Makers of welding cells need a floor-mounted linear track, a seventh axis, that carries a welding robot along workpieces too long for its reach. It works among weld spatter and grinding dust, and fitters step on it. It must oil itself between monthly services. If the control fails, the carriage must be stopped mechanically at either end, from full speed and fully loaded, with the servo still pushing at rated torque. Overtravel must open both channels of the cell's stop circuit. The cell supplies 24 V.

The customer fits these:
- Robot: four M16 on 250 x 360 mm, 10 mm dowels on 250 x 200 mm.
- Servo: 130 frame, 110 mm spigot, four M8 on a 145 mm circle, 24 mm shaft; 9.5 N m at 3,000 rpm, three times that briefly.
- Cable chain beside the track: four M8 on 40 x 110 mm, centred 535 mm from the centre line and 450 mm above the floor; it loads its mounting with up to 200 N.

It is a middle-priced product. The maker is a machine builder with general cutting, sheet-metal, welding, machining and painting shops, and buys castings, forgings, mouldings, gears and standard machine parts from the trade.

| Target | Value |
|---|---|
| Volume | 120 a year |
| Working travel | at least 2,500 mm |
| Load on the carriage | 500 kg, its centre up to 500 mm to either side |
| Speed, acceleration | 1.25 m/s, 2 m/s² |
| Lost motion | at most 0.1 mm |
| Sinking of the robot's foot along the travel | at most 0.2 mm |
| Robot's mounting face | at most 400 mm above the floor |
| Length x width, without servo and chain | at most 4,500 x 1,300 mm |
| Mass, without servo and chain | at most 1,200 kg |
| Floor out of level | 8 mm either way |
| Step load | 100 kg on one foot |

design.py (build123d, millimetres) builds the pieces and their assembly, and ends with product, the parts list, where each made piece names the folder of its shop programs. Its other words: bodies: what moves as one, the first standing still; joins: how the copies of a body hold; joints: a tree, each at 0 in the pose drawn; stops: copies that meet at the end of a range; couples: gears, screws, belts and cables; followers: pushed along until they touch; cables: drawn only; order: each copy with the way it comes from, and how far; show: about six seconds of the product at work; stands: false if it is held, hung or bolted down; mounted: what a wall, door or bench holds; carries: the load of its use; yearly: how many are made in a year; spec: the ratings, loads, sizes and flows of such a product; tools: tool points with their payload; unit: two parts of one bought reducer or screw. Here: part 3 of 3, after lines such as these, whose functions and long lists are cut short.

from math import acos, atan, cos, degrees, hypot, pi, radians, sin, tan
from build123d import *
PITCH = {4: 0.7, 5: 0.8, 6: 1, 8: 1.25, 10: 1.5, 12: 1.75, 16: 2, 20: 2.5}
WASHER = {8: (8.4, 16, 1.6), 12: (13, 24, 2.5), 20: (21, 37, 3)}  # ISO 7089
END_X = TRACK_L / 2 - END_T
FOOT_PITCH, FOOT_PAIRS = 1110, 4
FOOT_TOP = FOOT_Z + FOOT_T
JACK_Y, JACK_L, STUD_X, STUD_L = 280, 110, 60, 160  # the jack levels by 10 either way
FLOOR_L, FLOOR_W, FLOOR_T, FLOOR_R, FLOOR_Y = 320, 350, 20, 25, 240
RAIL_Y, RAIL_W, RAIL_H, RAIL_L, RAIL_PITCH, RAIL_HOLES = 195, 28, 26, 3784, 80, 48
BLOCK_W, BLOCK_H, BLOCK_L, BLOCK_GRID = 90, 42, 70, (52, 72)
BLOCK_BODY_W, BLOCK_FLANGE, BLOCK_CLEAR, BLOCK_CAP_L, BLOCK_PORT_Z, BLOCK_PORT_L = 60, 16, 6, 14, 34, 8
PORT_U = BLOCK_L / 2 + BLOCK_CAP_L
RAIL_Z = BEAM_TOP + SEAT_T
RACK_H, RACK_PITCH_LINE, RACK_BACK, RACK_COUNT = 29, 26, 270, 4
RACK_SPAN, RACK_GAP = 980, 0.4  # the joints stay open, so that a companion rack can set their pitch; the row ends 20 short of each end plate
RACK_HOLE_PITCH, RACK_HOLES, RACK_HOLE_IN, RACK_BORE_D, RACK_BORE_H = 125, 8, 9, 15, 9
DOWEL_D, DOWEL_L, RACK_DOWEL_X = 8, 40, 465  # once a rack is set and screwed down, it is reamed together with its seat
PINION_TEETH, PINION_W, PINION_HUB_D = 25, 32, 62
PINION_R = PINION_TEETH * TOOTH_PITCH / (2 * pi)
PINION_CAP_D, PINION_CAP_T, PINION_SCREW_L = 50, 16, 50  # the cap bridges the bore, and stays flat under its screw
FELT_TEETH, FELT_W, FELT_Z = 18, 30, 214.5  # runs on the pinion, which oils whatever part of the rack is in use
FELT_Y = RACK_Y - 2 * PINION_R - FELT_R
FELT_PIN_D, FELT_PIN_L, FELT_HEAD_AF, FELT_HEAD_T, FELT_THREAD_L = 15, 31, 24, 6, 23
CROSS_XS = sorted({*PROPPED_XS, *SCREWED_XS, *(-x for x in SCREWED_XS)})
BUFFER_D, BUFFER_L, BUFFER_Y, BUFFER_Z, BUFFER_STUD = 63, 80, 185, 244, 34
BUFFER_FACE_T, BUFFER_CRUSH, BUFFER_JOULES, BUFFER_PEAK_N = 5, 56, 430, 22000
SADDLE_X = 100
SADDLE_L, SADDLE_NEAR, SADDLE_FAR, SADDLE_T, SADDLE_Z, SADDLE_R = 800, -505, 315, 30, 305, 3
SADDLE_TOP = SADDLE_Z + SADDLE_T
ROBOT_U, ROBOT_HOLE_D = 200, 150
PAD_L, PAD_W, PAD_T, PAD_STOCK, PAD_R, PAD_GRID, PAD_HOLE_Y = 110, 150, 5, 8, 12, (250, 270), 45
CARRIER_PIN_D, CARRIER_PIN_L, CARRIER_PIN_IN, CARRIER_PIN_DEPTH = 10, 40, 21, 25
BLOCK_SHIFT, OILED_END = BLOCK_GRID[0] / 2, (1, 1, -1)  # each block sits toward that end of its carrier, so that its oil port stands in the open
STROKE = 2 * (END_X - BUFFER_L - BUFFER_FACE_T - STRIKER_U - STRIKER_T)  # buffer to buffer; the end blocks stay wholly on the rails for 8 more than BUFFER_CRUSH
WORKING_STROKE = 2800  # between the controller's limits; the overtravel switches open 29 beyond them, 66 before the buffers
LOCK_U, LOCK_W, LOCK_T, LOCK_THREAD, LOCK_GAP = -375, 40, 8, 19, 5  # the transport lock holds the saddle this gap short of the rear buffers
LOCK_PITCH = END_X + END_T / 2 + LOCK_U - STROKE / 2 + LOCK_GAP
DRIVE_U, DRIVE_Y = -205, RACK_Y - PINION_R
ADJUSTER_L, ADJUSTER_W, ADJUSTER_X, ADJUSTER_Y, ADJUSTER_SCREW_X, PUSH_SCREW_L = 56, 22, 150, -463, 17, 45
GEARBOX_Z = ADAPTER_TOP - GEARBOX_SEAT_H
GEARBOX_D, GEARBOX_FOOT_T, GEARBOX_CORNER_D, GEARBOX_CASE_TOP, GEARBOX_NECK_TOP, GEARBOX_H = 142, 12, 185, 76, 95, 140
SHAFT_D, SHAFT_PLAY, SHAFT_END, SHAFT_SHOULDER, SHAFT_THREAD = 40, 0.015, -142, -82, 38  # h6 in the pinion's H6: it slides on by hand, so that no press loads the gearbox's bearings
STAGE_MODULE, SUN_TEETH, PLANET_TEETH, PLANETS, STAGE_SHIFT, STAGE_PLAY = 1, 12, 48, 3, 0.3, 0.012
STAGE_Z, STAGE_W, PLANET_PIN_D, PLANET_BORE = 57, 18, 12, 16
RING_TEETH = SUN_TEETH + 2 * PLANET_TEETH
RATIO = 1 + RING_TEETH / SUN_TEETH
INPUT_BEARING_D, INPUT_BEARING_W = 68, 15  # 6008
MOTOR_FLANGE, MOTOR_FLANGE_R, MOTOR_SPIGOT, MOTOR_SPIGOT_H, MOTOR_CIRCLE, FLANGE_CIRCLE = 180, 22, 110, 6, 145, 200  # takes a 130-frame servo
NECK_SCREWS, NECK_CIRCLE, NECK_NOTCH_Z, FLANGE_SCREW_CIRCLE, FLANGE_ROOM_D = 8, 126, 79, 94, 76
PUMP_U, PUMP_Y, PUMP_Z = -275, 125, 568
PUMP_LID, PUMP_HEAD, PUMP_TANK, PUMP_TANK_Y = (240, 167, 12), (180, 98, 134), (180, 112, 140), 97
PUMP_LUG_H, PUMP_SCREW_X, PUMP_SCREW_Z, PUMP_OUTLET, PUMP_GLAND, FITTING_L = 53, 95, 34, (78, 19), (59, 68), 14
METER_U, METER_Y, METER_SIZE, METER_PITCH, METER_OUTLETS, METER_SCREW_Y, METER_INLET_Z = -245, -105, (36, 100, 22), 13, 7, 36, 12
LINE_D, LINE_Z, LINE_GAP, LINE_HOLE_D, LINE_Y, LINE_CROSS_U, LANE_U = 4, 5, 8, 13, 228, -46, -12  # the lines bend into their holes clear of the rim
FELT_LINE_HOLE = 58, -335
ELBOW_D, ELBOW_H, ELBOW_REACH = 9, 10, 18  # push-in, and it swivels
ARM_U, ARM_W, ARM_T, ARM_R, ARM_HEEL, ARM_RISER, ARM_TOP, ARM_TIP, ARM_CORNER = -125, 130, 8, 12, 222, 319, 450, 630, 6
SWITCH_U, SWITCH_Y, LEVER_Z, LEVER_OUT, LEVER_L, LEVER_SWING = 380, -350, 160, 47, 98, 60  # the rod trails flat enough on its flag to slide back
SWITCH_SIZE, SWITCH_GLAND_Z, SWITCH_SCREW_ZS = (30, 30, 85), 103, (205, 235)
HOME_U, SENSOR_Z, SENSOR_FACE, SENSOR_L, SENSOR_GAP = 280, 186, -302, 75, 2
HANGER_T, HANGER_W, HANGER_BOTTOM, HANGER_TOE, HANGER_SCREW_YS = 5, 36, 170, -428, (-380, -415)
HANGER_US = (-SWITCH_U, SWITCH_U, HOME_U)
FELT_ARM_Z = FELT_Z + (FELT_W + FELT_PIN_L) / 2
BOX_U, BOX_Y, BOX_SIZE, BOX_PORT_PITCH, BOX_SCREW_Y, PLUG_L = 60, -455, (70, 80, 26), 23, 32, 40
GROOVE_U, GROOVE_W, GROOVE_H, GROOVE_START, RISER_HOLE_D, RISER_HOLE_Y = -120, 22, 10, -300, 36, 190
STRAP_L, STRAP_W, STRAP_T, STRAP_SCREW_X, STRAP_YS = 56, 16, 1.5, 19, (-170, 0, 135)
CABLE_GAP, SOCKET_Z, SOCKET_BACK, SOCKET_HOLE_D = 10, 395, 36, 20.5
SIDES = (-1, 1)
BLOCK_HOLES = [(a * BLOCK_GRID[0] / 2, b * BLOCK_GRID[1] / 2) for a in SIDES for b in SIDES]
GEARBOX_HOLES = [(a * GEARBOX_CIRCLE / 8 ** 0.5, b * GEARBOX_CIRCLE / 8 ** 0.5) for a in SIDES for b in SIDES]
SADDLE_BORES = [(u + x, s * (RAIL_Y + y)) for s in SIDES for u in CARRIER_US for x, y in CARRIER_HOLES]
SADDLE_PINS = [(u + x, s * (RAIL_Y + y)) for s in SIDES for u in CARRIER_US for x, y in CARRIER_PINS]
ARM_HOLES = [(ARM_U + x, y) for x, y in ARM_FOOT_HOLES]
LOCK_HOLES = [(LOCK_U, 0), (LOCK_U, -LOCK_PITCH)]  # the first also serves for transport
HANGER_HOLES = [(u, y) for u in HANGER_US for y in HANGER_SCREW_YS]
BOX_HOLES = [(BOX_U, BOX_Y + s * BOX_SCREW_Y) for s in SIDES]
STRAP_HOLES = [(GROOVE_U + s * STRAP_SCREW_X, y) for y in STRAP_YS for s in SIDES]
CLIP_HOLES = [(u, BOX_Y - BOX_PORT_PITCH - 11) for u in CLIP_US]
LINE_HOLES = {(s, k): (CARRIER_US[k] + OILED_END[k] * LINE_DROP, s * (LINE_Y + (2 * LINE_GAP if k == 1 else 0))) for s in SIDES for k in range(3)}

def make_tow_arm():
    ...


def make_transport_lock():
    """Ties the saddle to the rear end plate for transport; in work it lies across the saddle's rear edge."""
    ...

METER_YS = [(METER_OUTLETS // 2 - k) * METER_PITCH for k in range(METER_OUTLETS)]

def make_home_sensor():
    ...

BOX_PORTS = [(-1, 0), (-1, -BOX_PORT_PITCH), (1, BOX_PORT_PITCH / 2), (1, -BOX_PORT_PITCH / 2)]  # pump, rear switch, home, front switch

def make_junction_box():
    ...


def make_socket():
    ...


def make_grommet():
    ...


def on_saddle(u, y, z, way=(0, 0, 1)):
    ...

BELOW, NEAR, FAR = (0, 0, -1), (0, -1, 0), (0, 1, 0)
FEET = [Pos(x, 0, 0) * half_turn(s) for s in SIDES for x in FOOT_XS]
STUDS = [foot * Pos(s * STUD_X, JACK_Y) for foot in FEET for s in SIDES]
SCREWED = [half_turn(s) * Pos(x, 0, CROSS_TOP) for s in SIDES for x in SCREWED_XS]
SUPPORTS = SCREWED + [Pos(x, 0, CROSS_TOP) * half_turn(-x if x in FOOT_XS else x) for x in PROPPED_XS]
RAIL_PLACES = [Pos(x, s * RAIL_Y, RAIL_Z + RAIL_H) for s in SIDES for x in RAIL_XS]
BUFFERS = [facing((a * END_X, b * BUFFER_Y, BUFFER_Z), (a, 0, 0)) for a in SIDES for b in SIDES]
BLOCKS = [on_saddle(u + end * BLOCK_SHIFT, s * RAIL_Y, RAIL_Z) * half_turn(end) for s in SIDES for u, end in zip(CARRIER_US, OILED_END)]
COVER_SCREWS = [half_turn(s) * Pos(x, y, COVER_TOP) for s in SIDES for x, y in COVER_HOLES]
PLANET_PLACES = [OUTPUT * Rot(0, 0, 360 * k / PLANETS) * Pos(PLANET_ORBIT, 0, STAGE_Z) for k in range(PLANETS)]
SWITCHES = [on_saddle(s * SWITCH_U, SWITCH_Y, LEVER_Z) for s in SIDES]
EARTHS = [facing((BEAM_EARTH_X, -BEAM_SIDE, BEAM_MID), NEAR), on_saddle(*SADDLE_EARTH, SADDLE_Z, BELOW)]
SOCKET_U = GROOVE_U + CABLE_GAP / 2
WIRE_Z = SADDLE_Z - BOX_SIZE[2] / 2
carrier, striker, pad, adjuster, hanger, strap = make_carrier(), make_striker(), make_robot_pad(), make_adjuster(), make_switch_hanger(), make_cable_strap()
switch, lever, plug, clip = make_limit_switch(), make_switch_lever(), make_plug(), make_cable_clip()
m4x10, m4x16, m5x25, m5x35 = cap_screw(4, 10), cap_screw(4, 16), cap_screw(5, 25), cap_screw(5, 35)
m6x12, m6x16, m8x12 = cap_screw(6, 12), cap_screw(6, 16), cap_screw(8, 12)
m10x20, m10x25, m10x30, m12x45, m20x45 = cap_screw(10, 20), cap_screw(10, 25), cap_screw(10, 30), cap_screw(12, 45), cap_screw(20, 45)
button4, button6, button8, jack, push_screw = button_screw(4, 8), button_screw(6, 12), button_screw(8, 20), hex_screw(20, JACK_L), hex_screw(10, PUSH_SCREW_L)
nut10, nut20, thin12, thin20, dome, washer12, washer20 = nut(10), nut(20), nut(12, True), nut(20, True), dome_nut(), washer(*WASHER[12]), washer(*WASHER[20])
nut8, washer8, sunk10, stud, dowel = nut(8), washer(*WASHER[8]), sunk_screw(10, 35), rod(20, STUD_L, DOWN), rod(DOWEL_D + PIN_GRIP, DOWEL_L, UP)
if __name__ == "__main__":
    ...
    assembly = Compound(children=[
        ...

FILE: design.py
        on_saddle(ARM_U, 0, SADDLE_TOP) * make_tow_arm(),  # Tow arm-1
        *[on_saddle(u, y, SADDLE_TOP + ARM_T) * m10x30 for u, y in ARM_HOLES],  # Arm screw
        on_saddle(LOCK_U, -LOCK_PITCH / 2, SADDLE_TOP) * Rot(0, 0, 90) * make_transport_lock(),  # Transport lock-1
        *[on_saddle(u, y, SADDLE_TOP + LOCK_T) * m10x25 for u, y in LOCK_HOLES],  # Lock screw
        *[on_saddle(u, 0, SADDLE_Z) * hanger for u in HANGER_US],  # Switch hanger
        *[on_saddle(u, y, SADDLE_Z - HANGER_T, BELOW) * m6x12 for u, y in HANGER_HOLES],  # Hanger screw
        *[place * switch for place in SWITCHES],  # Limit switch
        *[place * lever for place in SWITCHES],  # Switch lever
        *[on_saddle(s * SWITCH_U, SWITCH_Y - SWITCH_SIZE[1], z, NEAR) * m5x35 for s in SIDES for z in SWITCH_SCREW_ZS],  # Switch screw
        on_saddle(HOME_U, SENSOR_FACE, SENSOR_Z, NEAR) * make_home_sensor(),  # Home sensor-1
        *[on_saddle(HOME_U, y, SENSOR_Z, way) * thin12 for y, way in ((SWITCH_Y, NEAR), (SWITCH_Y + HANGER_T, FAR))],  # Sensor nut
        on_saddle(BOX_U, BOX_Y, SADDLE_Z) * make_junction_box(),  # Junction box-1
        *[on_saddle(u, y, SADDLE_Z - BOX_SIZE[2], BELOW) * m5x35 for u, y in BOX_HOLES],  # Box screw
        *[on_saddle(BOX_U + s * BOX_SIZE[0] / 2, BOX_Y + y, WIRE_Z, (s, 0, 0)) * plug for s, y in BOX_PORTS],  # Plug
        *[on_saddle(GROOVE_U, y, SADDLE_Z - STRAP_T) * strap for y in STRAP_YS],  # Cable strap
        *[on_saddle(u, y, SADDLE_Z - STRAP_T, BELOW) * button4 for u, y in STRAP_HOLES],  # Strap screw
        *[on_saddle(u, y, SADDLE_Z) * Rot(0, 180, 0) * clip for u, y in CLIP_HOLES],  # Cable clip
        *[on_saddle(u, y, SADDLE_Z - 3, BELOW) * m4x10 for u, y in CLIP_HOLES],  # Clip screw
        on_saddle(GROOVE_U, RISER_HOLE_Y, SADDLE_TOP) * make_grommet(),  # Grommet-1
        on_saddle(SOCKET_U, ARM_RISER + ARM_T / 2, SOCKET_Z, FAR) * make_socket(),  # Socket-1
        on_saddle(SOCKET_U, ARM_RISER - ARM_T / 2, SOCKET_Z, NEAR) * thin20,  # Socket nut-1
        *[place * washer8 for place in EARTHS],  # Earth washer
        *[place * Pos(0, 0, WASHER[8][2]) * m8x12 for place in EARTHS],  # Earth screw
    ])


# ---------------------------------------------------------------- the product
GREY, YELLOW, BLACK = "#c9cdd1 paint", "#f6d625 paint", "#1c1c1e paint"
S235, S355, BRIGHT, BLACKENED, ZINC = "mild steel S235", "structural steel S355", "steel", "blackened steel", "zinc steel"
GEARBOX_NAME = "planetary gearbox, 142 frame, 10:1, 450 N m, backlash under 3 arcmin, with long output bearing nose, and flange and clamping hub for a 130-frame servo"
PUMP_NAME = "oil pump 24 V 20 W, 2 l, with timer, gauge and level switch"
METER_NAME = "oil metering distributor, 7 outlets"
SWITCH_NAME = "safety limit switch 24 V 2 A, two normally closed contacts with positive opening, trips at 15 degrees, with rod lever and return spring"
BUFFER_NAME = f"cellular polyurethane buffer {BUFFER_D} x {BUFFER_L} with bonded steel face, on an M12 stud, {BUFFER_JOULES} J in {BUFFER_CRUSH} mm"


def thread(male, d, start, end, pitch=None):
    return {"male": male, "d": d, "pitch": pitch or PITCH[d], "from": list(start), "to": list(end)}


def made(name, material, finish):
    return {name: {"folder": name.lower().replace(" ", "_"), "material": material, "finish": finish}}


def bought(what, finish, material, grams, **more):
    return {"bought": what, "finish": finish, "material": material, "grams": grams, **more}


def standard(finish, names):
    return {name: {"bought": size, "finish": finish} for name, size in names.items()}


pieces = {
    **made("Rack tube", S235, GREY), **made("Plain tube", S235, GREY), **made("Cross member", S235, GREY), **made("Bulkhead", S355, GREY),
    **made("Rail seat", S235, GREY), **made("Rear rail seat", S235, GREY), **made("Front rack seat", S235, GREY), **made("Rear rack seat", S235, GREY),
    **made("Foot base", S235, GREY), **made("Gusset", S235, GREY), **made("Floor plate", S235, BLACK), **made("End plate", S355, GREY),
    **made("Cover support", S235, ZINC), **made("Cover", "aluminium 5052-H32", "aluminium"), **made("End flag", S235, ZINC), **made("Home flag", S235, ZINC),
    **made("Saddle plate", S235, YELLOW), **made("Robot pad", S235, "#5f5c3e steel"), **made("Carrier", "ductile iron", BLACK), **made("Striker", S235, BLACKENED),
    **made("Drive skirt", S235, GREY), **made("Pump skirt", S235, GREY), **made("Tow arm", S235, GREY),
    **made("Pump stand", S235, GREY), **made("Pump post", "free-cutting steel 11SMnPb30", ZINC), **made("Switch hanger", S235, ZINC), **made("Cable strap", "steel DC01", ZINC),
    **made("Transport lock", S235, "#b8201c paint"),
    **made("Adapter", S235, BLACKENED), **made("Adjuster", "steel C45", BLACKENED),
    **made("Pinion cap", "steel C45", BLACKENED), **made("Felt bracket", S235, ZINC), **made("Felt pin", "free-cutting steel 11SMnPb30", BLACKENED),
    "Rail": bought(f"profile rail size 30 x {RAIL_L}, black chromed", BLACKENED, "bearing steel 100Cr6", 16850),
    "Rail cap": bought("rail hole cap C8", "#14523c plastic", "acetal (POM)", 0.6),
    "Guide block": bought("ball guide block size 30, flanged, preloaded, with scrapers", BRIGHT, "bearing steel 100Cr6", 1090,
                          threads=[*[thread(False, 10, (x, y, BLOCK_H), (x, y, BLOCK_H - BLOCK_FLANGE)) for x, y in BLOCK_HOLES],
                                   thread(False, 6, (PORT_U, 0, BLOCK_PORT_Z), (PORT_U - BLOCK_PORT_L, 0, BLOCK_PORT_Z))]),
    "Rack": bought(f"helical rack module 3, 29 x 29 x {RACK_SPAN}, hardened and ground, quality 6, pin holes predrilled 7.7", BRIGHT, "steel C45", 5550),
    "Pinion": bought("helical pinion module 3, 25 teeth, case-hardened and ground, quality 6, bore 40 H6 with keyway", BRIGHT, "case-hardening steel 16MnCr5", 1320),
    "Felt pinion": bought("felt lubricating pinion module 3, 18 helical teeth, left hand", "#d8d2bc felt", "felt", 25),
    "Buffer": bought(BUFFER_NAME, "#a3161c plastic", "TPU", 330, threads=[thread(True, 12, (0, 0, 0), (0, 0, -BUFFER_STUD))]),
    "Buffer face": bought(BUFFER_NAME, BLACKENED, S235, 120),
    "Carrier pin": bought(f"hardened dowel pin ISO 8735 {CARRIER_PIN_D} x {CARRIER_PIN_L}", BRIGHT, "bearing steel 100Cr6", 22),
    "Cover washer": bought("large washer ISO 7093 M8", ZINC, "steel DC01", 6),
    "Gearbox foot": bought(GEARBOX_NAME, BLACKENED, "steel C45", 3300, threads=[thread(False, 10, (x, y, 0), (x, y, GEARBOX_FOOT_T)) for x, y in GEARBOX_HOLES]),
    "Gearbox case": bought(GEARBOX_NAME, BRIGHT, "alloy steel 42CrMo4", 4100),

    "Gearbox neck": bought(GEARBOX_NAME, "aluminium", "aluminium 6061-T6", 550),
    "Motor flange": bought(GEARBOX_NAME, "aluminium", "aluminium 6061-T6", 3100),
    "Gearbox screw": bought(GEARBOX_NAME, BLACKENED, "bolt steel 23MnB4", 8),
    "Bearing cup": bought(GEARBOX_NAME, BRIGHT, "bearing steel 100Cr6", 180),
    "Bearing cone": bought(GEARBOX_NAME, BRIGHT, "bearing steel 100Cr6", 380),
    "Shaft seal": bought(GEARBOX_NAME, "black rubber", "rubber NBR", 25),
    "Gearbox output": bought(GEARBOX_NAME, BRIGHT, "alloy steel 42CrMo4", 3400, threads=[thread(False, 16, (0, 0, SHAFT_END), (0, 0, SHAFT_END + SHAFT_THREAD))]),
    "Shaft key": bought(GEARBOX_NAME, BRIGHT, "steel C45", 36),
    "Needle cage": bought(GEARBOX_NAME, BRIGHT, "bearing steel 100Cr6", 10),
    "Planet": bought(GEARBOX_NAME, BRIGHT, "case-hardening steel 16MnCr5", 220),
    "Gearbox input": bought(GEARBOX_NAME, BRIGHT, "case-hardening steel 16MnCr5", 390),
    "Clamp ring": bought(GEARBOX_NAME, BRIGHT, "steel C45", 290),
    "Input bearing outer": bought(GEARBOX_NAME, BRIGHT, "bearing steel 100Cr6", 90),
    "Input bearing inner": bought(GEARBOX_NAME, BLACKENED, "bearing steel 100Cr6", 105),
    "Pump head": bought(PUMP_NAME, "#b4b8bd paint", "aluminium A380", 2600, threads=[thread(False, 8, (s * PUMP_SCREW_X, 0, PUMP_SCREW_Z), (s * PUMP_SCREW_X, PUMP_LID[2], PUMP_SCREW_Z)) for s in SIDES]),
    "Pump tank": bought(PUMP_NAME, "#16150f plastic", "PA6", 340),
    "Sight glass": bought(PUMP_NAME, "#d9c434 plastic", "PA6", 19),
    "Pump knob": bought(PUMP_NAME, "black plastic", "PA6", 8),
    "Hood screw": bought(PUMP_NAME, ZINC, "bolt steel 23MnB4", 2),
    "Pump gauge": bought(PUMP_NAME, "chrome", "brass C260", 70),
    "Filler cap": bought(PUMP_NAME, "#d07a1e plastic", "PA6", 10),
    "Distributor": bought(METER_NAME, "zinc", "zinc", 380),
    "Outlet nut": bought(METER_NAME, "brass", "brass C360", 5),
    **{name: bought("push-in swivel elbow M6 for 4 mm oil tube", "brass", "brass C360", 12, threads=[thread(True, 6, (0, 0, 0), (0, 0, -6))]) for name in ("Block fitting", "Felt fitting")},
    "Line clamp": bought("twin tube clamp 4 mm", "#b89a2a plastic", "PA6", 3),
    "Limit switch": bought(SWITCH_NAME, "#2b2e30 paint", "zinc", 190),
    "Switch lever": bought(SWITCH_NAME, "stainless steel", "stainless steel 304", 30),
    "Home sensor": bought("inductive sensor M12 x 1, 24 V PNP, 4 mm", "nickel", "brass C360", 35, threads=[thread(True, 12, (0, 0, 1), (0, 0, SENSOR_L - 8), 1)]),
    "Junction box": bought("junction box IP67, four M12 ports wired pin for pin with no common supply, 24 V 4 A, with 18-core trunk cable", "black plastic", "PBT-GF30", 160,
                           threads=[thread(False, 12, (s * BOX_SIZE[0] / 2, y, -BOX_SIZE[2] / 2), (s * (BOX_SIZE[0] / 2 - 10), y, -BOX_SIZE[2] / 2), 1) for s, y in BOX_PORTS]),
    "Plug": bought("M12 plug, A-coded, 4 pins, 24 V 4 A", "black plastic", "PA6", 15, threads=[thread(True, 12, (0, 0, 0), (0, 0, -8), 1)]),
    "Socket": bought("M23 panel socket, 19 pins, keyed, 24 V 7 A", "nickel", "brass C360", 60, threads=[thread(True, 20, (0, 0, 0), (0, 0, -20), 1.5)]),
    "Grommet": bought("push-in rubber cable bush 36", "black rubber", "rubber NBR", 4),
    "Cable clip": bought("screw-on cable clip 5 mm", "black plastic", "PA6", 3),
    **standard(BLACKENED, {
        "Foot stud": f"ROD M20x{STUD_L}", "Stud washer": "ISO7089 M20", "Stud nut": "ISO4032 M20", "Stud lock nut": "ISO4035 M20",
        "Lower stud washer": "ISO7089 M20", "Lower stud nut": "ISO4032 M20",
        "Jack screw": f"ISO4017 M20x{JACK_L}", "Jack nut": "ISO4032 M20", "Rail screw": "ISO4762 M8x25", "End washer": "ISO7089 M20", "End screw": "ISO4762 M20x45",
        "Block screw": "ISO4762 M10x20", "Striker screw": "ISO4762 M8x30", "Saddle screw": "ISO4762 M10x30", "Skirt screw": "ISO7380 M6x12",
        "Adapter washer": "ISO7089 M12", "Adapter screw": "ISO4762 M12x45", "Adjuster screw": "ISO4762 M8x35", "Push screw": f"ISO4017 M10x{PUSH_SCREW_L}",
        "Gearbox bolt": "ISO10642 M10x35", "Pinion screw": f"ISO4762 M16x{PINION_SCREW_L}", "Stand screw": "ISO4762 M8x20", "Pump screw": "ISO4762 M8x16",
        "Post screw": "ISO4762 M6x25", "Distributor screw": "ISO4762 M5x25", "Arm screw": "ISO4762 M10x30", "Lock screw": "ISO4762 M10x25"}),
    **standard(ZINC, {
        "Rack screw": "ISO4762 M8x30", "Support screw": "ISO4762 M8x16", "Support nut": "ISO4032 M8", "Cover screw": "ISO7380 M8x20", "Buffer washer": "ISO7089 M12", "Buffer nut": "DIN1587 M12",
        "Flag screw": "ISO4762 M8x20", "Home flag screw": "ISO4762 M6x16", "Push nut": "ISO4032 M10", "Felt nut": "ISO4032 M12", "Felt screw": "ISO4762 M8x16",
        "Line clamp screw": "ISO4762 M4x16", "Hanger screw": "ISO4762 M6x12", "Switch screw": "ISO4762 M5x35", "Sensor nut": "ISO4035 M12x1", "Box screw": "ISO4762 M5x35",
        "Strap screw": "ISO7380 M4x8", "Clip screw": "ISO4762 M4x10", "Socket nut": "ISO4035 M20x1.5", "Earth washer": "ISO7089 M8", "Earth screw": "ISO4762 M8x12"}),
    **standard(BRIGHT, {"Rack dowel": f"ISO2338 {DOWEL_D}x{DOWEL_L}"}),
}


def copies(name, last=1, first=1):
    return [f"{name}-{k}" for k in range(first, last + 1)]


def each(counts):
    return [copy for name, count in counts.items() for copy in copies(name, count)]


def put(what, way=(0, 0, 1), travel=200):
    return {"put": what if isinstance(what, list) else [what], "from": list(way), "travel": travel}


def under_the_seat(what, lift, side):
    """Comes in from the side, below the overhanging rack seat, and then goes down."""
    return {"put": what, "path": [[0, 0, lift], [0, side * 200, 0]]}


def routed(corners, d, finish):
    """A cable or oil line on the saddle, through (u, y, z) corners with bends of a little over three diameters."""
    points = [Vector(SADDLE_X + u, y, z) for u, y, z in corners]
    ways = [(b - a).normalized() for a, b in zip(points, points[1:])]
    through = [(points[0], ways[0])]
    for point, a, b in zip(points[1:], ways, ways[1:]):
        reach = 3.3 * d * tan(radians(a.get_angle(b)) / 2)
        through += [(point - a * reach, a), (point + b * reach, b)]
    through.append((points[-1], ways[-1]))
    return {"d": d, "finish": finish, "through": [["saddle", [round(v, 2) for v in p], [round(v, 3) for v in way]] for p, way in through]}


def oil_line(outlet, corners, side, block):
    """From an outlet of the distributor, over the saddle, down its hole and into a guide block's elbow, which a hand reaches between the carriers with the skirt off."""
    (u, y), top, port = LINE_HOLES[side, block], SADDLE_TOP + LINE_Z, RAIL_Z + BLOCK_PORT_Z
    start = METER_U + METER_SIZE[0] / 2 + FITTING_L, METER_Y + METER_YS[outlet]
    over = [(*p, top) for p in (start, (corners[0][0], start[1]), *corners, (u, y))]
    return routed(over + [(u, y, port), (u, side * (RAIL_Y + ELBOW_REACH), port)], LINE_D, OIL_TUBE)


OIL_TUBE, WIRE = "#7a5a1c plastic", "black rubber"
FEED_U, LANE_TOP, FELT_LINE_Z = PUMP_U + PUMP_OUTLET[0], SADDLE_TOP + LINE_Z, FELT_ARM_Z + FELT_THREAD_L + ELBOW_H
REAR_U, REAR_TURN = LINE_HOLES[1, 0][0], LINE_Y - 30
FEED_Z, GROOVE_Z = SADDLE_TOP + METER_INLET_Z, SADDLE_Z + GROOVE_H / 2
BOX_REAR, BOX_FRONT, GLAND_Y = BOX_U - BOX_SIZE[0] / 2, BOX_U + BOX_SIZE[0] / 2, SWITCH_Y - SWITCH_SIZE[1] / 2
oil_lines = [
    routed([(FEED_U, PUMP_Y + PUMP_OUTLET[1], PUMP_Z - FITTING_L), (FEED_U, PUMP_Y + PUMP_OUTLET[1], FEED_Z), (FEED_U, 50, FEED_Z), (METER_U, -10, FEED_Z),
            (METER_U, METER_Y + METER_SIZE[1] / 2 + FITTING_L, FEED_Z)], 6, OIL_TUBE),
    oil_line(0, [(FEED_U + 12, REAR_TURN), (REAR_U, REAR_TURN)], 1, 0),
    oil_line(1, [(LINE_CROSS_U - LINE_GAP / 2, LINE_HOLES[1, 1][1])], 1, 1),
    oil_line(2, [(LINE_CROSS_U + LINE_GAP / 2, LINE_Y)], 1, 2),
    oil_line(3, [(LANE_U + 2 * LINE_GAP, -LINE_Y)], -1, 2),
    oil_line(4, [(LANE_U + LINE_GAP, LINE_HOLES[-1, 1][1])], -1, 1),
    routed([(METER_U + METER_SIZE[0] / 2 + FITTING_L, METER_Y + METER_YS[5], LANE_TOP), (LANE_U, METER_Y + METER_YS[5], LANE_TOP), (LANE_U, FELT_LINE_HOLE[1], LANE_TOP),
            (*FELT_LINE_HOLE, LANE_TOP), (*FELT_LINE_HOLE, FELT_LINE_Z), (LANE_U, FELT_Y, FELT_LINE_Z), (DRIVE_U + ELBOW_REACH, FELT_Y, FELT_LINE_Z)], LINE_D, OIL_TUBE),
    oil_line(6, [(FEED_U + 2, -REAR_TURN), (REAR_U, -REAR_TURN)], -1, 0),
]


def crossing(u, y):
    """From the junction box into the groove, and across to the hole by the tow arm."""
    return [(u, y, WIRE_Z), (u, GROOVE_START - 20, WIRE_Z), (u, GROOVE_START + 50, GROOVE_Z), (u, RISER_HOLE_Y + 4, GROOVE_Z)]


# Supply: one rail, 24 V from the cell's cabinet, where it is fused at 2 A, at the 19-pin M23 socket on the tow arm; the trunk, 18 x 0.34 mm2, takes it to the junction box.
# No pin is shared between ports, so that the stop contacts stay free of the supply. 15 cores are used, and 3 are spare.
#   Port 1, socket pins 1 to 4: oil pump, 24 V 0.85 A from a PLC output, and 0 V; its level switch goes to a PLC input.
#   Port 2, pins 5 to 8, and port 4, pins 13 to 16: rear and front overtravel switches. Each has one contact in each channel of the cabinet's safety relay, which stops the servo,
#   then cuts its torque and drops its brake.
#   Port 3, pins 9 to 11: home sensor, 24 V 15 mA, 0 V, and its signal to the drive's home input. Pin 12 earths the socket's shell.
# Earth: beam and saddle each have an M8 screw on bare metal for the cell's bonding leads, so that no current crosses the guides.
# The servo's power, brake and encoder cables come with it, and run in the cell's chain straight to the motor.
wires = [
    routed([(BOX_REAR - FITTING_L, BOX_Y + BOX_PORT_PITCH, WIRE_Z), *crossing(SOCKET_U, BOX_Y + BOX_PORT_PITCH), (SOCKET_U, RISER_HOLE_Y + 4, SOCKET_Z),
            (SOCKET_U, ARM_RISER + ARM_T / 2 - SOCKET_BACK, SOCKET_Z)], 8, WIRE),
    routed([(BOX_REAR - PLUG_L, BOX_Y, WIRE_Z), *crossing(SOCKET_U - CABLE_GAP, BOX_Y), (SOCKET_U - CABLE_GAP, RISER_HOLE_Y + 4, PUMP_Z + PUMP_GLAND[1]),
            (PUMP_U + PUMP_HEAD[0] / 2 + FITTING_L, PUMP_Y + PUMP_GLAND[0], PUMP_Z + PUMP_GLAND[1])], 5, WIRE),
    routed([(BOX_REAR - PLUG_L, BOX_Y - BOX_PORT_PITCH, WIRE_Z), (-SWITCH_U, BOX_Y - BOX_PORT_PITCH, WIRE_Z), (-SWITCH_U, GLAND_Y - 40, WIRE_Z - 6),
            (-SWITCH_U, GLAND_Y, WIRE_Z - 6), (-SWITCH_U, GLAND_Y, LEVER_Z + SWITCH_GLAND_Z)], 5, WIRE),
    routed([(BOX_FRONT + PLUG_L, BOX_Y + BOX_PORT_PITCH / 2, WIRE_Z), (HOME_U, BOX_Y + BOX_PORT_PITCH / 2, WIRE_Z), (HOME_U, BOX_Y + BOX_PORT_PITCH / 2, SENSOR_Z),
            (HOME_U, SENSOR_FACE - SENSOR_L, SENSOR_Z)], 5, WIRE),
    routed([(BOX_FRONT + PLUG_L, BOX_Y - BOX_PORT_PITCH / 2, WIRE_Z), (SWITCH_U, BOX_Y - BOX_PORT_PITCH / 2, WIRE_Z), (SWITCH_U, GLAND_Y - 40, WIRE_Z - 6),
            (SWITCH_U, GLAND_Y, WIRE_Z - 6), (SWITCH_U, GLAND_Y, LEVER_Z + SWITCH_GLAND_Z)], 5, WIRE),
]

N_FEET, N_STUDS, N_BLOCKS, N_RAIL = len(FEET), len(STUDS), len(BLOCKS), len(RAIL_PLACES)
gearbox_fixed = each({"Gearbox foot": 1, "Gearbox case": 1, "Gearbox neck": 1, "Motor flange": 1, "Gearbox screw": NECK_SCREWS + 4, "Bearing cup": 2, "Shaft seal": 1, "Input bearing outer": 1})
gearbox_output = each({"Gearbox output": 1, "Shaft key": 1, "Bearing cone": 2, "Needle cage": PLANETS})
gearbox_input = each({"Gearbox input": 1, "Clamp ring": 1, "Input bearing inner": 1})
pump = each({"Pump head": 1, "Pump tank": 1, "Sight glass": 1, "Pump knob": 2, "Hood screw": 1, "Pump gauge": 1, "Filler cap": 1})
distributor = each({"Distributor": 1, "Outlet nut": METER_OUTLETS})
saddle = gearbox_fixed + pump + distributor + ["Earth washer-2", "Earth screw-2"] + each({
    "Guide block": N_BLOCKS, "Block fitting": N_BLOCKS, "Carrier": N_BLOCKS, "Block screw": 4 * N_BLOCKS, "Striker": 4, "Striker screw": 8,
    "Saddle plate": 1, "Robot pad": 4, "Saddle screw": len(SADDLE_BORES), "Carrier pin": len(SADDLE_PINS), "Drive skirt": 1, "Pump skirt": 1, "Skirt screw": 10,
    "Adapter": 1, "Adapter washer": 6, "Adapter screw": 6, "Adjuster": 2, "Adjuster screw": 4, "Push screw": 2, "Push nut": 2, "Gearbox bolt": 4,
    "Felt bracket": 1, "Felt pin": 1, "Felt nut": 1, "Felt fitting": 1, "Felt screw": 2, "Pump stand": 1, "Stand screw": 2, "Pump post": 1, "Pump screw": 2, "Post screw": 1,
    "Distributor screw": 2, "Line clamp": 2, "Line clamp screw": 2, "Tow arm": 1, "Arm screw": 4, "Transport lock": 1, "Lock screw": 2, "Switch hanger": 3, "Hanger screw": 6, "Limit switch": 2, "Switch screw": 4,
    "Home sensor": 1, "Sensor nut": 2, "Junction box": 1, "Box screw": 2, "Plug": 4, "Cable strap": 3, "Strap screw": 6, "Cable clip": 2, "Clip screw": 2,
    "Grommet": 1, "Socket": 1, "Socket nut": 1})
tubes = ["Rack tube-1", "Plain tube-1"]
tube_of_foot = lambda k: tubes[k >= FOOT_PAIRS]
AHEAD, BEHIND = (1, 0, 0), (-1, 0, 0)
ENDS = ((1, BEHIND), (2, AHEAD))
DRIVE_AT = [SADDLE_X + DRIVE_U, DRIVE_Y, GEARBOX_Z]
TRAVEL = [-STROKE / 2 - SADDLE_X, STROKE / 2 - SADDLE_X]
PAYLOAD_KG, THRUST_N, SERVO_NM = 500, 1600, 9.5  # estimates, for a 3 kW servo: 1.25 m/s at 3000 rpm, and 2 m/s2 with the payload
SERVO_PEAK = 3  # times its rated torque, if the fixed limit in its drive is left unset

product = {
    "name": "Floor linear track, seventh axis for a welding robot",
    "yearly": 120,
    "pieces": pieces,
    "bodies": {
        "frame": tubes, "saddle": saddle, "pinion": gearbox_output + each({"Pinion": 1, "Pinion cap": 1, "Pinion screw": 1}), "input": gearbox_input,
        **{f"planet {k}": [f"Planet-{k}"] for k in range(1, PLANETS + 1)},
        "felt pinion": ["Felt pinion-1"], "rear lever": ["Switch lever-1"], "front lever": ["Switch lever-2"]},
    "joins": [  # the welds are MAG; studs, and screws without a lock nut, go in with thread locker
        *[[piece, tube, "weld"] for piece in copies("Cross member", len(CROSS_XS)) + copies("Bulkhead", 2) for tube in tubes],
        *[[seat, tubes[1], "weld"] for seat in ("Rail seat-1", "Rear rail seat-1")],
        *[[seat, tubes[0], "weld"] for seat in ("Front rack seat-1", "Rear rack seat-1")],
        ["Rail seat-1", "Rear rail seat-1", "weld"], ["Front rack seat-1", "Rear rack seat-1", "weld"],  # V butts, filled to the top
        *[[f"Foot base-{k + 1}", tube_of_foot(k), "weld"] for k in range(N_FEET)],
        *[[f"Gusset-{k + 1}", other, "weld"] for k in range(2 * N_FEET) for other in (f"Foot base-{k // 2 + 1}", tube_of_foot(k // 2))],
        *[[f"Support nut-{k + 1}", f"Cover support-{k // 2 + 1}", "weld"] for k in range(2 * len(SCREWED))],
        *[[pad_copy, "Saddle plate-1", "weld"] for pad_copy in copies("Robot pad", 4)],
        *[[f"Rail cap-{k + 1}", f"Rail-{k // RAIL_HOLES + 1}", "press"] for k in range(N_RAIL)],
        *[[f"Rack dowel-{k + 1}", "Rear rack seat-1" if k < RACK_COUNT else "Front rack seat-1", "press"] for k in range(2 * RACK_COUNT)],
        *[[f"Rack dowel-{k + 1}", f"Rack-{k // 2 + 1}", "press"] for k in range(2 * RACK_COUNT)],
        *[[f"Carrier pin-{k + 1}", other, "press"] for k in range(len(SADDLE_PINS)) for other in (f"Carrier-{k // 2 + 1}", "Saddle plate-1")],
        *[[f"Buffer face-{k + 1}", f"Buffer-{k + 1}", "glue"] for k in range(len(BUFFERS))],  # bonded by the buffer's maker
        ["Grommet-1", "Saddle plate-1", "press"]],
    "joints": [
        # The travel is level, and the servo's brake holds it once that is fitted. Levelling and backlash are set once and locked, so they are no joints
        {"name": "travel", "type": "slide", "on": "frame", "moves": "saddle", "at": [SADDLE_X, RAIL_Y, RAIL_Z + RAIL_H / 2], "axis": [1, 0, 0], "range": TRAVEL},
        {"name": "pinion", "type": "hinge", "on": "saddle", "moves": "pinion", "at": DRIVE_AT, "axis": [0, 0, 1]},
        {"name": "input", "type": "hinge", "on": "saddle", "moves": "input", "at": [*DRIVE_AT[:2], GEARBOX_Z + GEARBOX_NECK_TOP - INPUT_BEARING_W / 2], "axis": [0, 0, 1]},
        *[{"name": f"planet {k + 1}", "type": "hinge", "on": "pinion", "moves": f"planet {k + 1}", "at": list((place * Pos(0, 0, STAGE_W / 2)).position), "axis": [0, 0, 1]}
          for k, place in enumerate(PLANET_PLACES)],
        {"name": "felt pinion", "type": "hinge", "on": "saddle", "moves": "felt pinion", "at": [SADDLE_X + DRIVE_U, FELT_Y, FELT_Z + FELT_W / 2], "axis": [0, 0, 1]},
        # A lever is sprung to its middle and can swing both ways; only the way that its flag pushes it is given
        *[{"name": name, "type": "hinge", "on": "saddle", "moves": name, "at": [SADDLE_X + s * SWITCH_U, SWITCH_Y - SWITCH_SIZE[1], LEVER_Z], "axis": [0, s, 0], "range": [0, LEVER_SWING]}
          for s, name in zip(SIDES, ("rear lever", "front lever"))]],
    "stops": [{"joint": "travel", "at": TRAVEL[0], "between": ["Striker-1", "Buffer face-1"]}, {"joint": "travel", "at": TRAVEL[1], "between": ["Striker-3", "Buffer face-3"]}],
    "couples": [
        {"follows": "pinion", "drive": "travel", "ratio": degrees(1 / PINION_R), "between": ["Pinion-1", "Rack-2"]},
        {"follows": "felt pinion", "drive": "pinion", "ratio": -PINION_TEETH / FELT_TEETH, "between": ["Felt pinion-1", "Pinion-1"]},
        {"follows": "input", "drive": "pinion", "ratio": RATIO, "between": ["Gearbox input-1", "Gearbox output-1"], "unit": True},
        *[{"follows": f"planet {k}", "drive": "pinion", "ratio": -RING_TEETH / PLANET_TEETH, "between": [f"Planet-{k}", "Gearbox case-1"], "unit": True} for k in range(1, PLANETS + 1)]],
    "followers": [{"joint": "rear lever", "between": ["Switch lever-1", "End flag-1"], "toward": -1}, {"joint": "front lever", "between": ["Switch lever-2", "End flag-2"], "toward": -1}],
    "cables": wires + oil_lines,
    "order": [
        {"group": "beam", "steps": [  # once welded, it is straightened to 2 mm and stress-relieved at 600 C; then the seats are milled
            put(tubes[0]), put(copies("Cross member", len(CROSS_XS)), FAR), put(tubes[1], FAR), put("Bulkhead-1", BEHIND), put("Bulkhead-2", AHEAD),
            put(["Rear rail seat-1", "Rear rack seat-1"]), put(["Rail seat-1", "Front rack seat-1"]),
            put(copies("Foot base", FOOT_PAIRS), NEAR), put(copies("Foot base", N_FEET, FOOT_PAIRS + 1), FAR),
            put(copies("Gusset", N_FEET), NEAR), put(copies("Gusset", 2 * N_FEET, N_FEET + 1), FAR)]},
        put(copies("Floor plate", N_FEET)), put(copies("Foot stud", N_STUDS)), put(copies("Lower stud nut", N_STUDS)), put(copies("Lower stud washer", N_STUDS)), put("@beam", travel=300),
        *[step for k in range(1, N_FEET + 1) for step in (
            {"group": f"jack {k}", "steps": [put(f"Jack screw-{k}"), put(f"Jack nut-{k}", BELOW)]},
            under_the_seat([f"@jack {k}"], FOOT_TOP - FLOOR_T + 1, -1 if k <= FOOT_PAIRS else 1))],
        *[under_the_seat(copies(name, last, last - N_FEET + 1), STUD_L - FOOT_TOP + 1, side)
          for name in ("Stud washer", "Stud nut", "Stud lock nut") for side, last in zip(SIDES, (N_FEET, N_STUDS))],
        put(copies("Rail", 2)), put(copies("Rail screw", N_RAIL)), put(copies("Rail cap", N_RAIL)),
        # Each rack is set to the one before with a companion rack and screwed down; the dowels' holes are reamed last
        *[step for k in range(1, RACK_COUNT + 1) for step in (put(f"Rack-{k}"), put(copies("Rack screw", k * RACK_HOLES, (k - 1) * RACK_HOLES + 1)))],
        put(copies("Rack dowel", 2 * RACK_COUNT)),
        *[step for k, end in enumerate(2 * OILED_END, 1) for step in (
            {"group": f"block {k}", "steps": [put(f"Guide block-{k}"), put(f"Block fitting-{k}", (end, 0, 0), 30)]}, put(f"@block {k}", AHEAD, 2400))],
        put(copies("Carrier", N_BLOCKS)), put(copies("Block screw", 4 * N_BLOCKS)),
        put(copies("Striker", 4)), put(copies("Striker screw", 4), BEHIND, 40), put(copies("Striker screw", 8, 5), AHEAD, 40),
        *[step for k in range(1, len(SCREWED) + 1) for step in (
            {"group": f"support {k}", "steps": [put(f"Cover support-{k}"), put(copies("Support nut", 2 * k, 2 * k - 1), BELOW)]}, put(f"@support {k}"))],
        put(copies("Cover support", len(SUPPORTS), len(SCREWED) + 1)), put(copies("Support screw", 2 * len(SUPPORTS))), put(copies("Cover", 2)),
        put(copies("Cover washer", len(COVER_SCREWS))), put(copies("Cover screw", len(COVER_SCREWS))),
        {"group": "saddle", "steps": [
            put("Saddle plate-1"), put(copies("Robot pad", 4)), put("Grommet-1"),
            put(copies("Switch hanger", 3), BELOW), put(copies("Hanger screw", 6), BELOW),
            *[put([f"Limit switch-{k}", f"Switch lever-{k}"], NEAR) for k in (1, 2)], put(copies("Switch screw", 4), NEAR),
            put("Junction box-1", BELOW), put(copies("Box screw", 2), BELOW), put(copies("Plug", 2), BEHIND, 30), put(copies("Plug", 4, 3), AHEAD, 30),
            put(copies("Cable strap", 3), BELOW), put(copies("Strap screw", 6), BELOW), put(copies("Cable clip", 2), BELOW), put(copies("Clip screw", 2), BELOW)]},
        put("@saddle", travel=400), put(copies("Saddle screw", len(SADDLE_BORES))), put(copies("Carrier pin", len(SADDLE_PINS))),
        put("Home sensor-1", NEAR), put("Sensor nut-1", NEAR), {"put": ["Sensor nut-2"], "path": [[0, SENSOR_FACE - SWITCH_Y, 0], [0, 0, -60], [0, -300, 0]]},
        {"group": "drive", "steps": [
            put("Adapter-1"), put(gearbox_fixed + gearbox_output + gearbox_input + copies("Planet", PLANETS)), put(copies("Gearbox bolt", 4), BELOW),
            # The pinion slides over its key. At 170 N m its screw clamps it between cap and shoulder: friction carries the rated torque, and the key the servo's peak
            put("Pinion-1", BELOW), put("Pinion cap-1", BELOW), put("Pinion screw-1", BELOW)]},
        {"put": ["@drive"], "path": [[0, -7.5, 0], [0, 0, 250]]},
        put(copies("Adapter washer", 6)), put(copies("Adapter screw", 6)), put(copies("Adjuster", 2)), put(copies("Adjuster screw", 4)),
        put(copies("Push nut", 2), NEAR), put(copies("Push screw", 2), NEAR),
        {"group": "oiler", "steps": [put("Felt pin-1"), put("Felt pinion-1"), put("Felt bracket-1"), put("Felt nut-1"), put("Felt fitting-1")]},
        put("@oiler", NEAR, 300), put(copies("Felt screw", 2), BELOW, 60),
        put("Transport lock-1"), put(copies("Lock screw", 2)),
        put("Tow arm-1"), put(copies("Arm screw", 4)), put("Socket-1", FAR), put("Socket nut-1", NEAR, 60),
        put(distributor), put(copies("Distributor screw", 2)), put(copies("Line clamp", 2)), put(copies("Line clamp screw", 2)),
        put("Pump stand-1"), put(copies("Stand screw", 2)), put("Pump post-1"), put(pump, travel=350), put(copies("Pump screw", 2), NEAR, 60), put("Post screw-1"),
        put(copies("End flag", 2), NEAR), put(copies("Flag screw", 4), NEAR), {"put": ["Home flag-1"], "path": [[0, 0, -40], [0, -300, 0]]}, put(copies("Home flag screw", 2), NEAR, 40),
        put("Earth washer-1", NEAR, 300), put("Earth screw-1", NEAR, 300), put("Earth washer-2", BELOW, 60), put("Earth screw-2", BELOW, 60),
        put("Drive skirt-1", NEAR, 400), put("Pump skirt-1", FAR), put(copies("Skirt screw", 3), NEAR), put(copies("Skirt screw", 8, 6), FAR),
        put(["Skirt screw-4", "Skirt screw-9"], BEHIND, 40), put(["Skirt screw-5", "Skirt screw-10"], AHEAD, 40),
        *[step for k, way in ENDS for step in (
            {"group": f"end {k}", "steps": [put(f"End plate-{k}"), *[put([f"Buffer-{n}", f"Buffer face-{n}"], (-way[0], 0, 0)) for n in (2 * k - 1, 2 * k)],
                                            put(copies("Buffer washer", 2 * k, 2 * k - 1), way), put(copies("Buffer nut", 2 * k, 2 * k - 1), way)]},
            put(f"@end {k}", way), put(copies("End washer", 2 * k, 2 * k - 1), way), put(copies("End screw", 2 * k, 2 * k - 1), way))]],
    "show": [{"move": {"travel": x - SADDLE_X}, "seconds": seconds} for x, seconds in ((-WORKING_STROKE / 2, 1.9), (WORKING_STROKE / 2, 2.9), (SADDLE_X, 1.7))],
    "tools": [{"on": "Saddle plate-1", "at": [SADDLE_X + ROBOT_U, 0, SADDLE_TOP + PAD_T], "payload_kg": PAYLOAD_KG}],
    "carries": [{"on": copies("Robot pad", 4), "newtons": PAYLOAD_KG * 9.81}],
    "stands": False,
    "mounted": copies("Floor plate", N_FEET),
    "spec": {
        "grams": 1000000,
        "size": [4050, 1140, 717], "volts": 24, "watts": 22,  # estimates; the watts are the pump's and the sensors', without the servo
        "work": [{"drive": "input", "by": "motor", "out": "travel", "travel": STROKE, "newtons": THRUST_N, "rated": SERVO_NM * 1000}],
        "loads": [{"joint": "pinion", "newton_metres": SERVO_PEAK * SERVO_NM * RATIO},
                  {"on": "End plate-2", "newtons": 2 * BUFFER_PEAK_N, "way": AHEAD, "at": [END_X, 0, BUFFER_Z]}],
        "mates": [["Motor flange-1", f"PCD {MOTOR_CIRCLE}"], ["Saddle plate-1", "M16"]]},
}
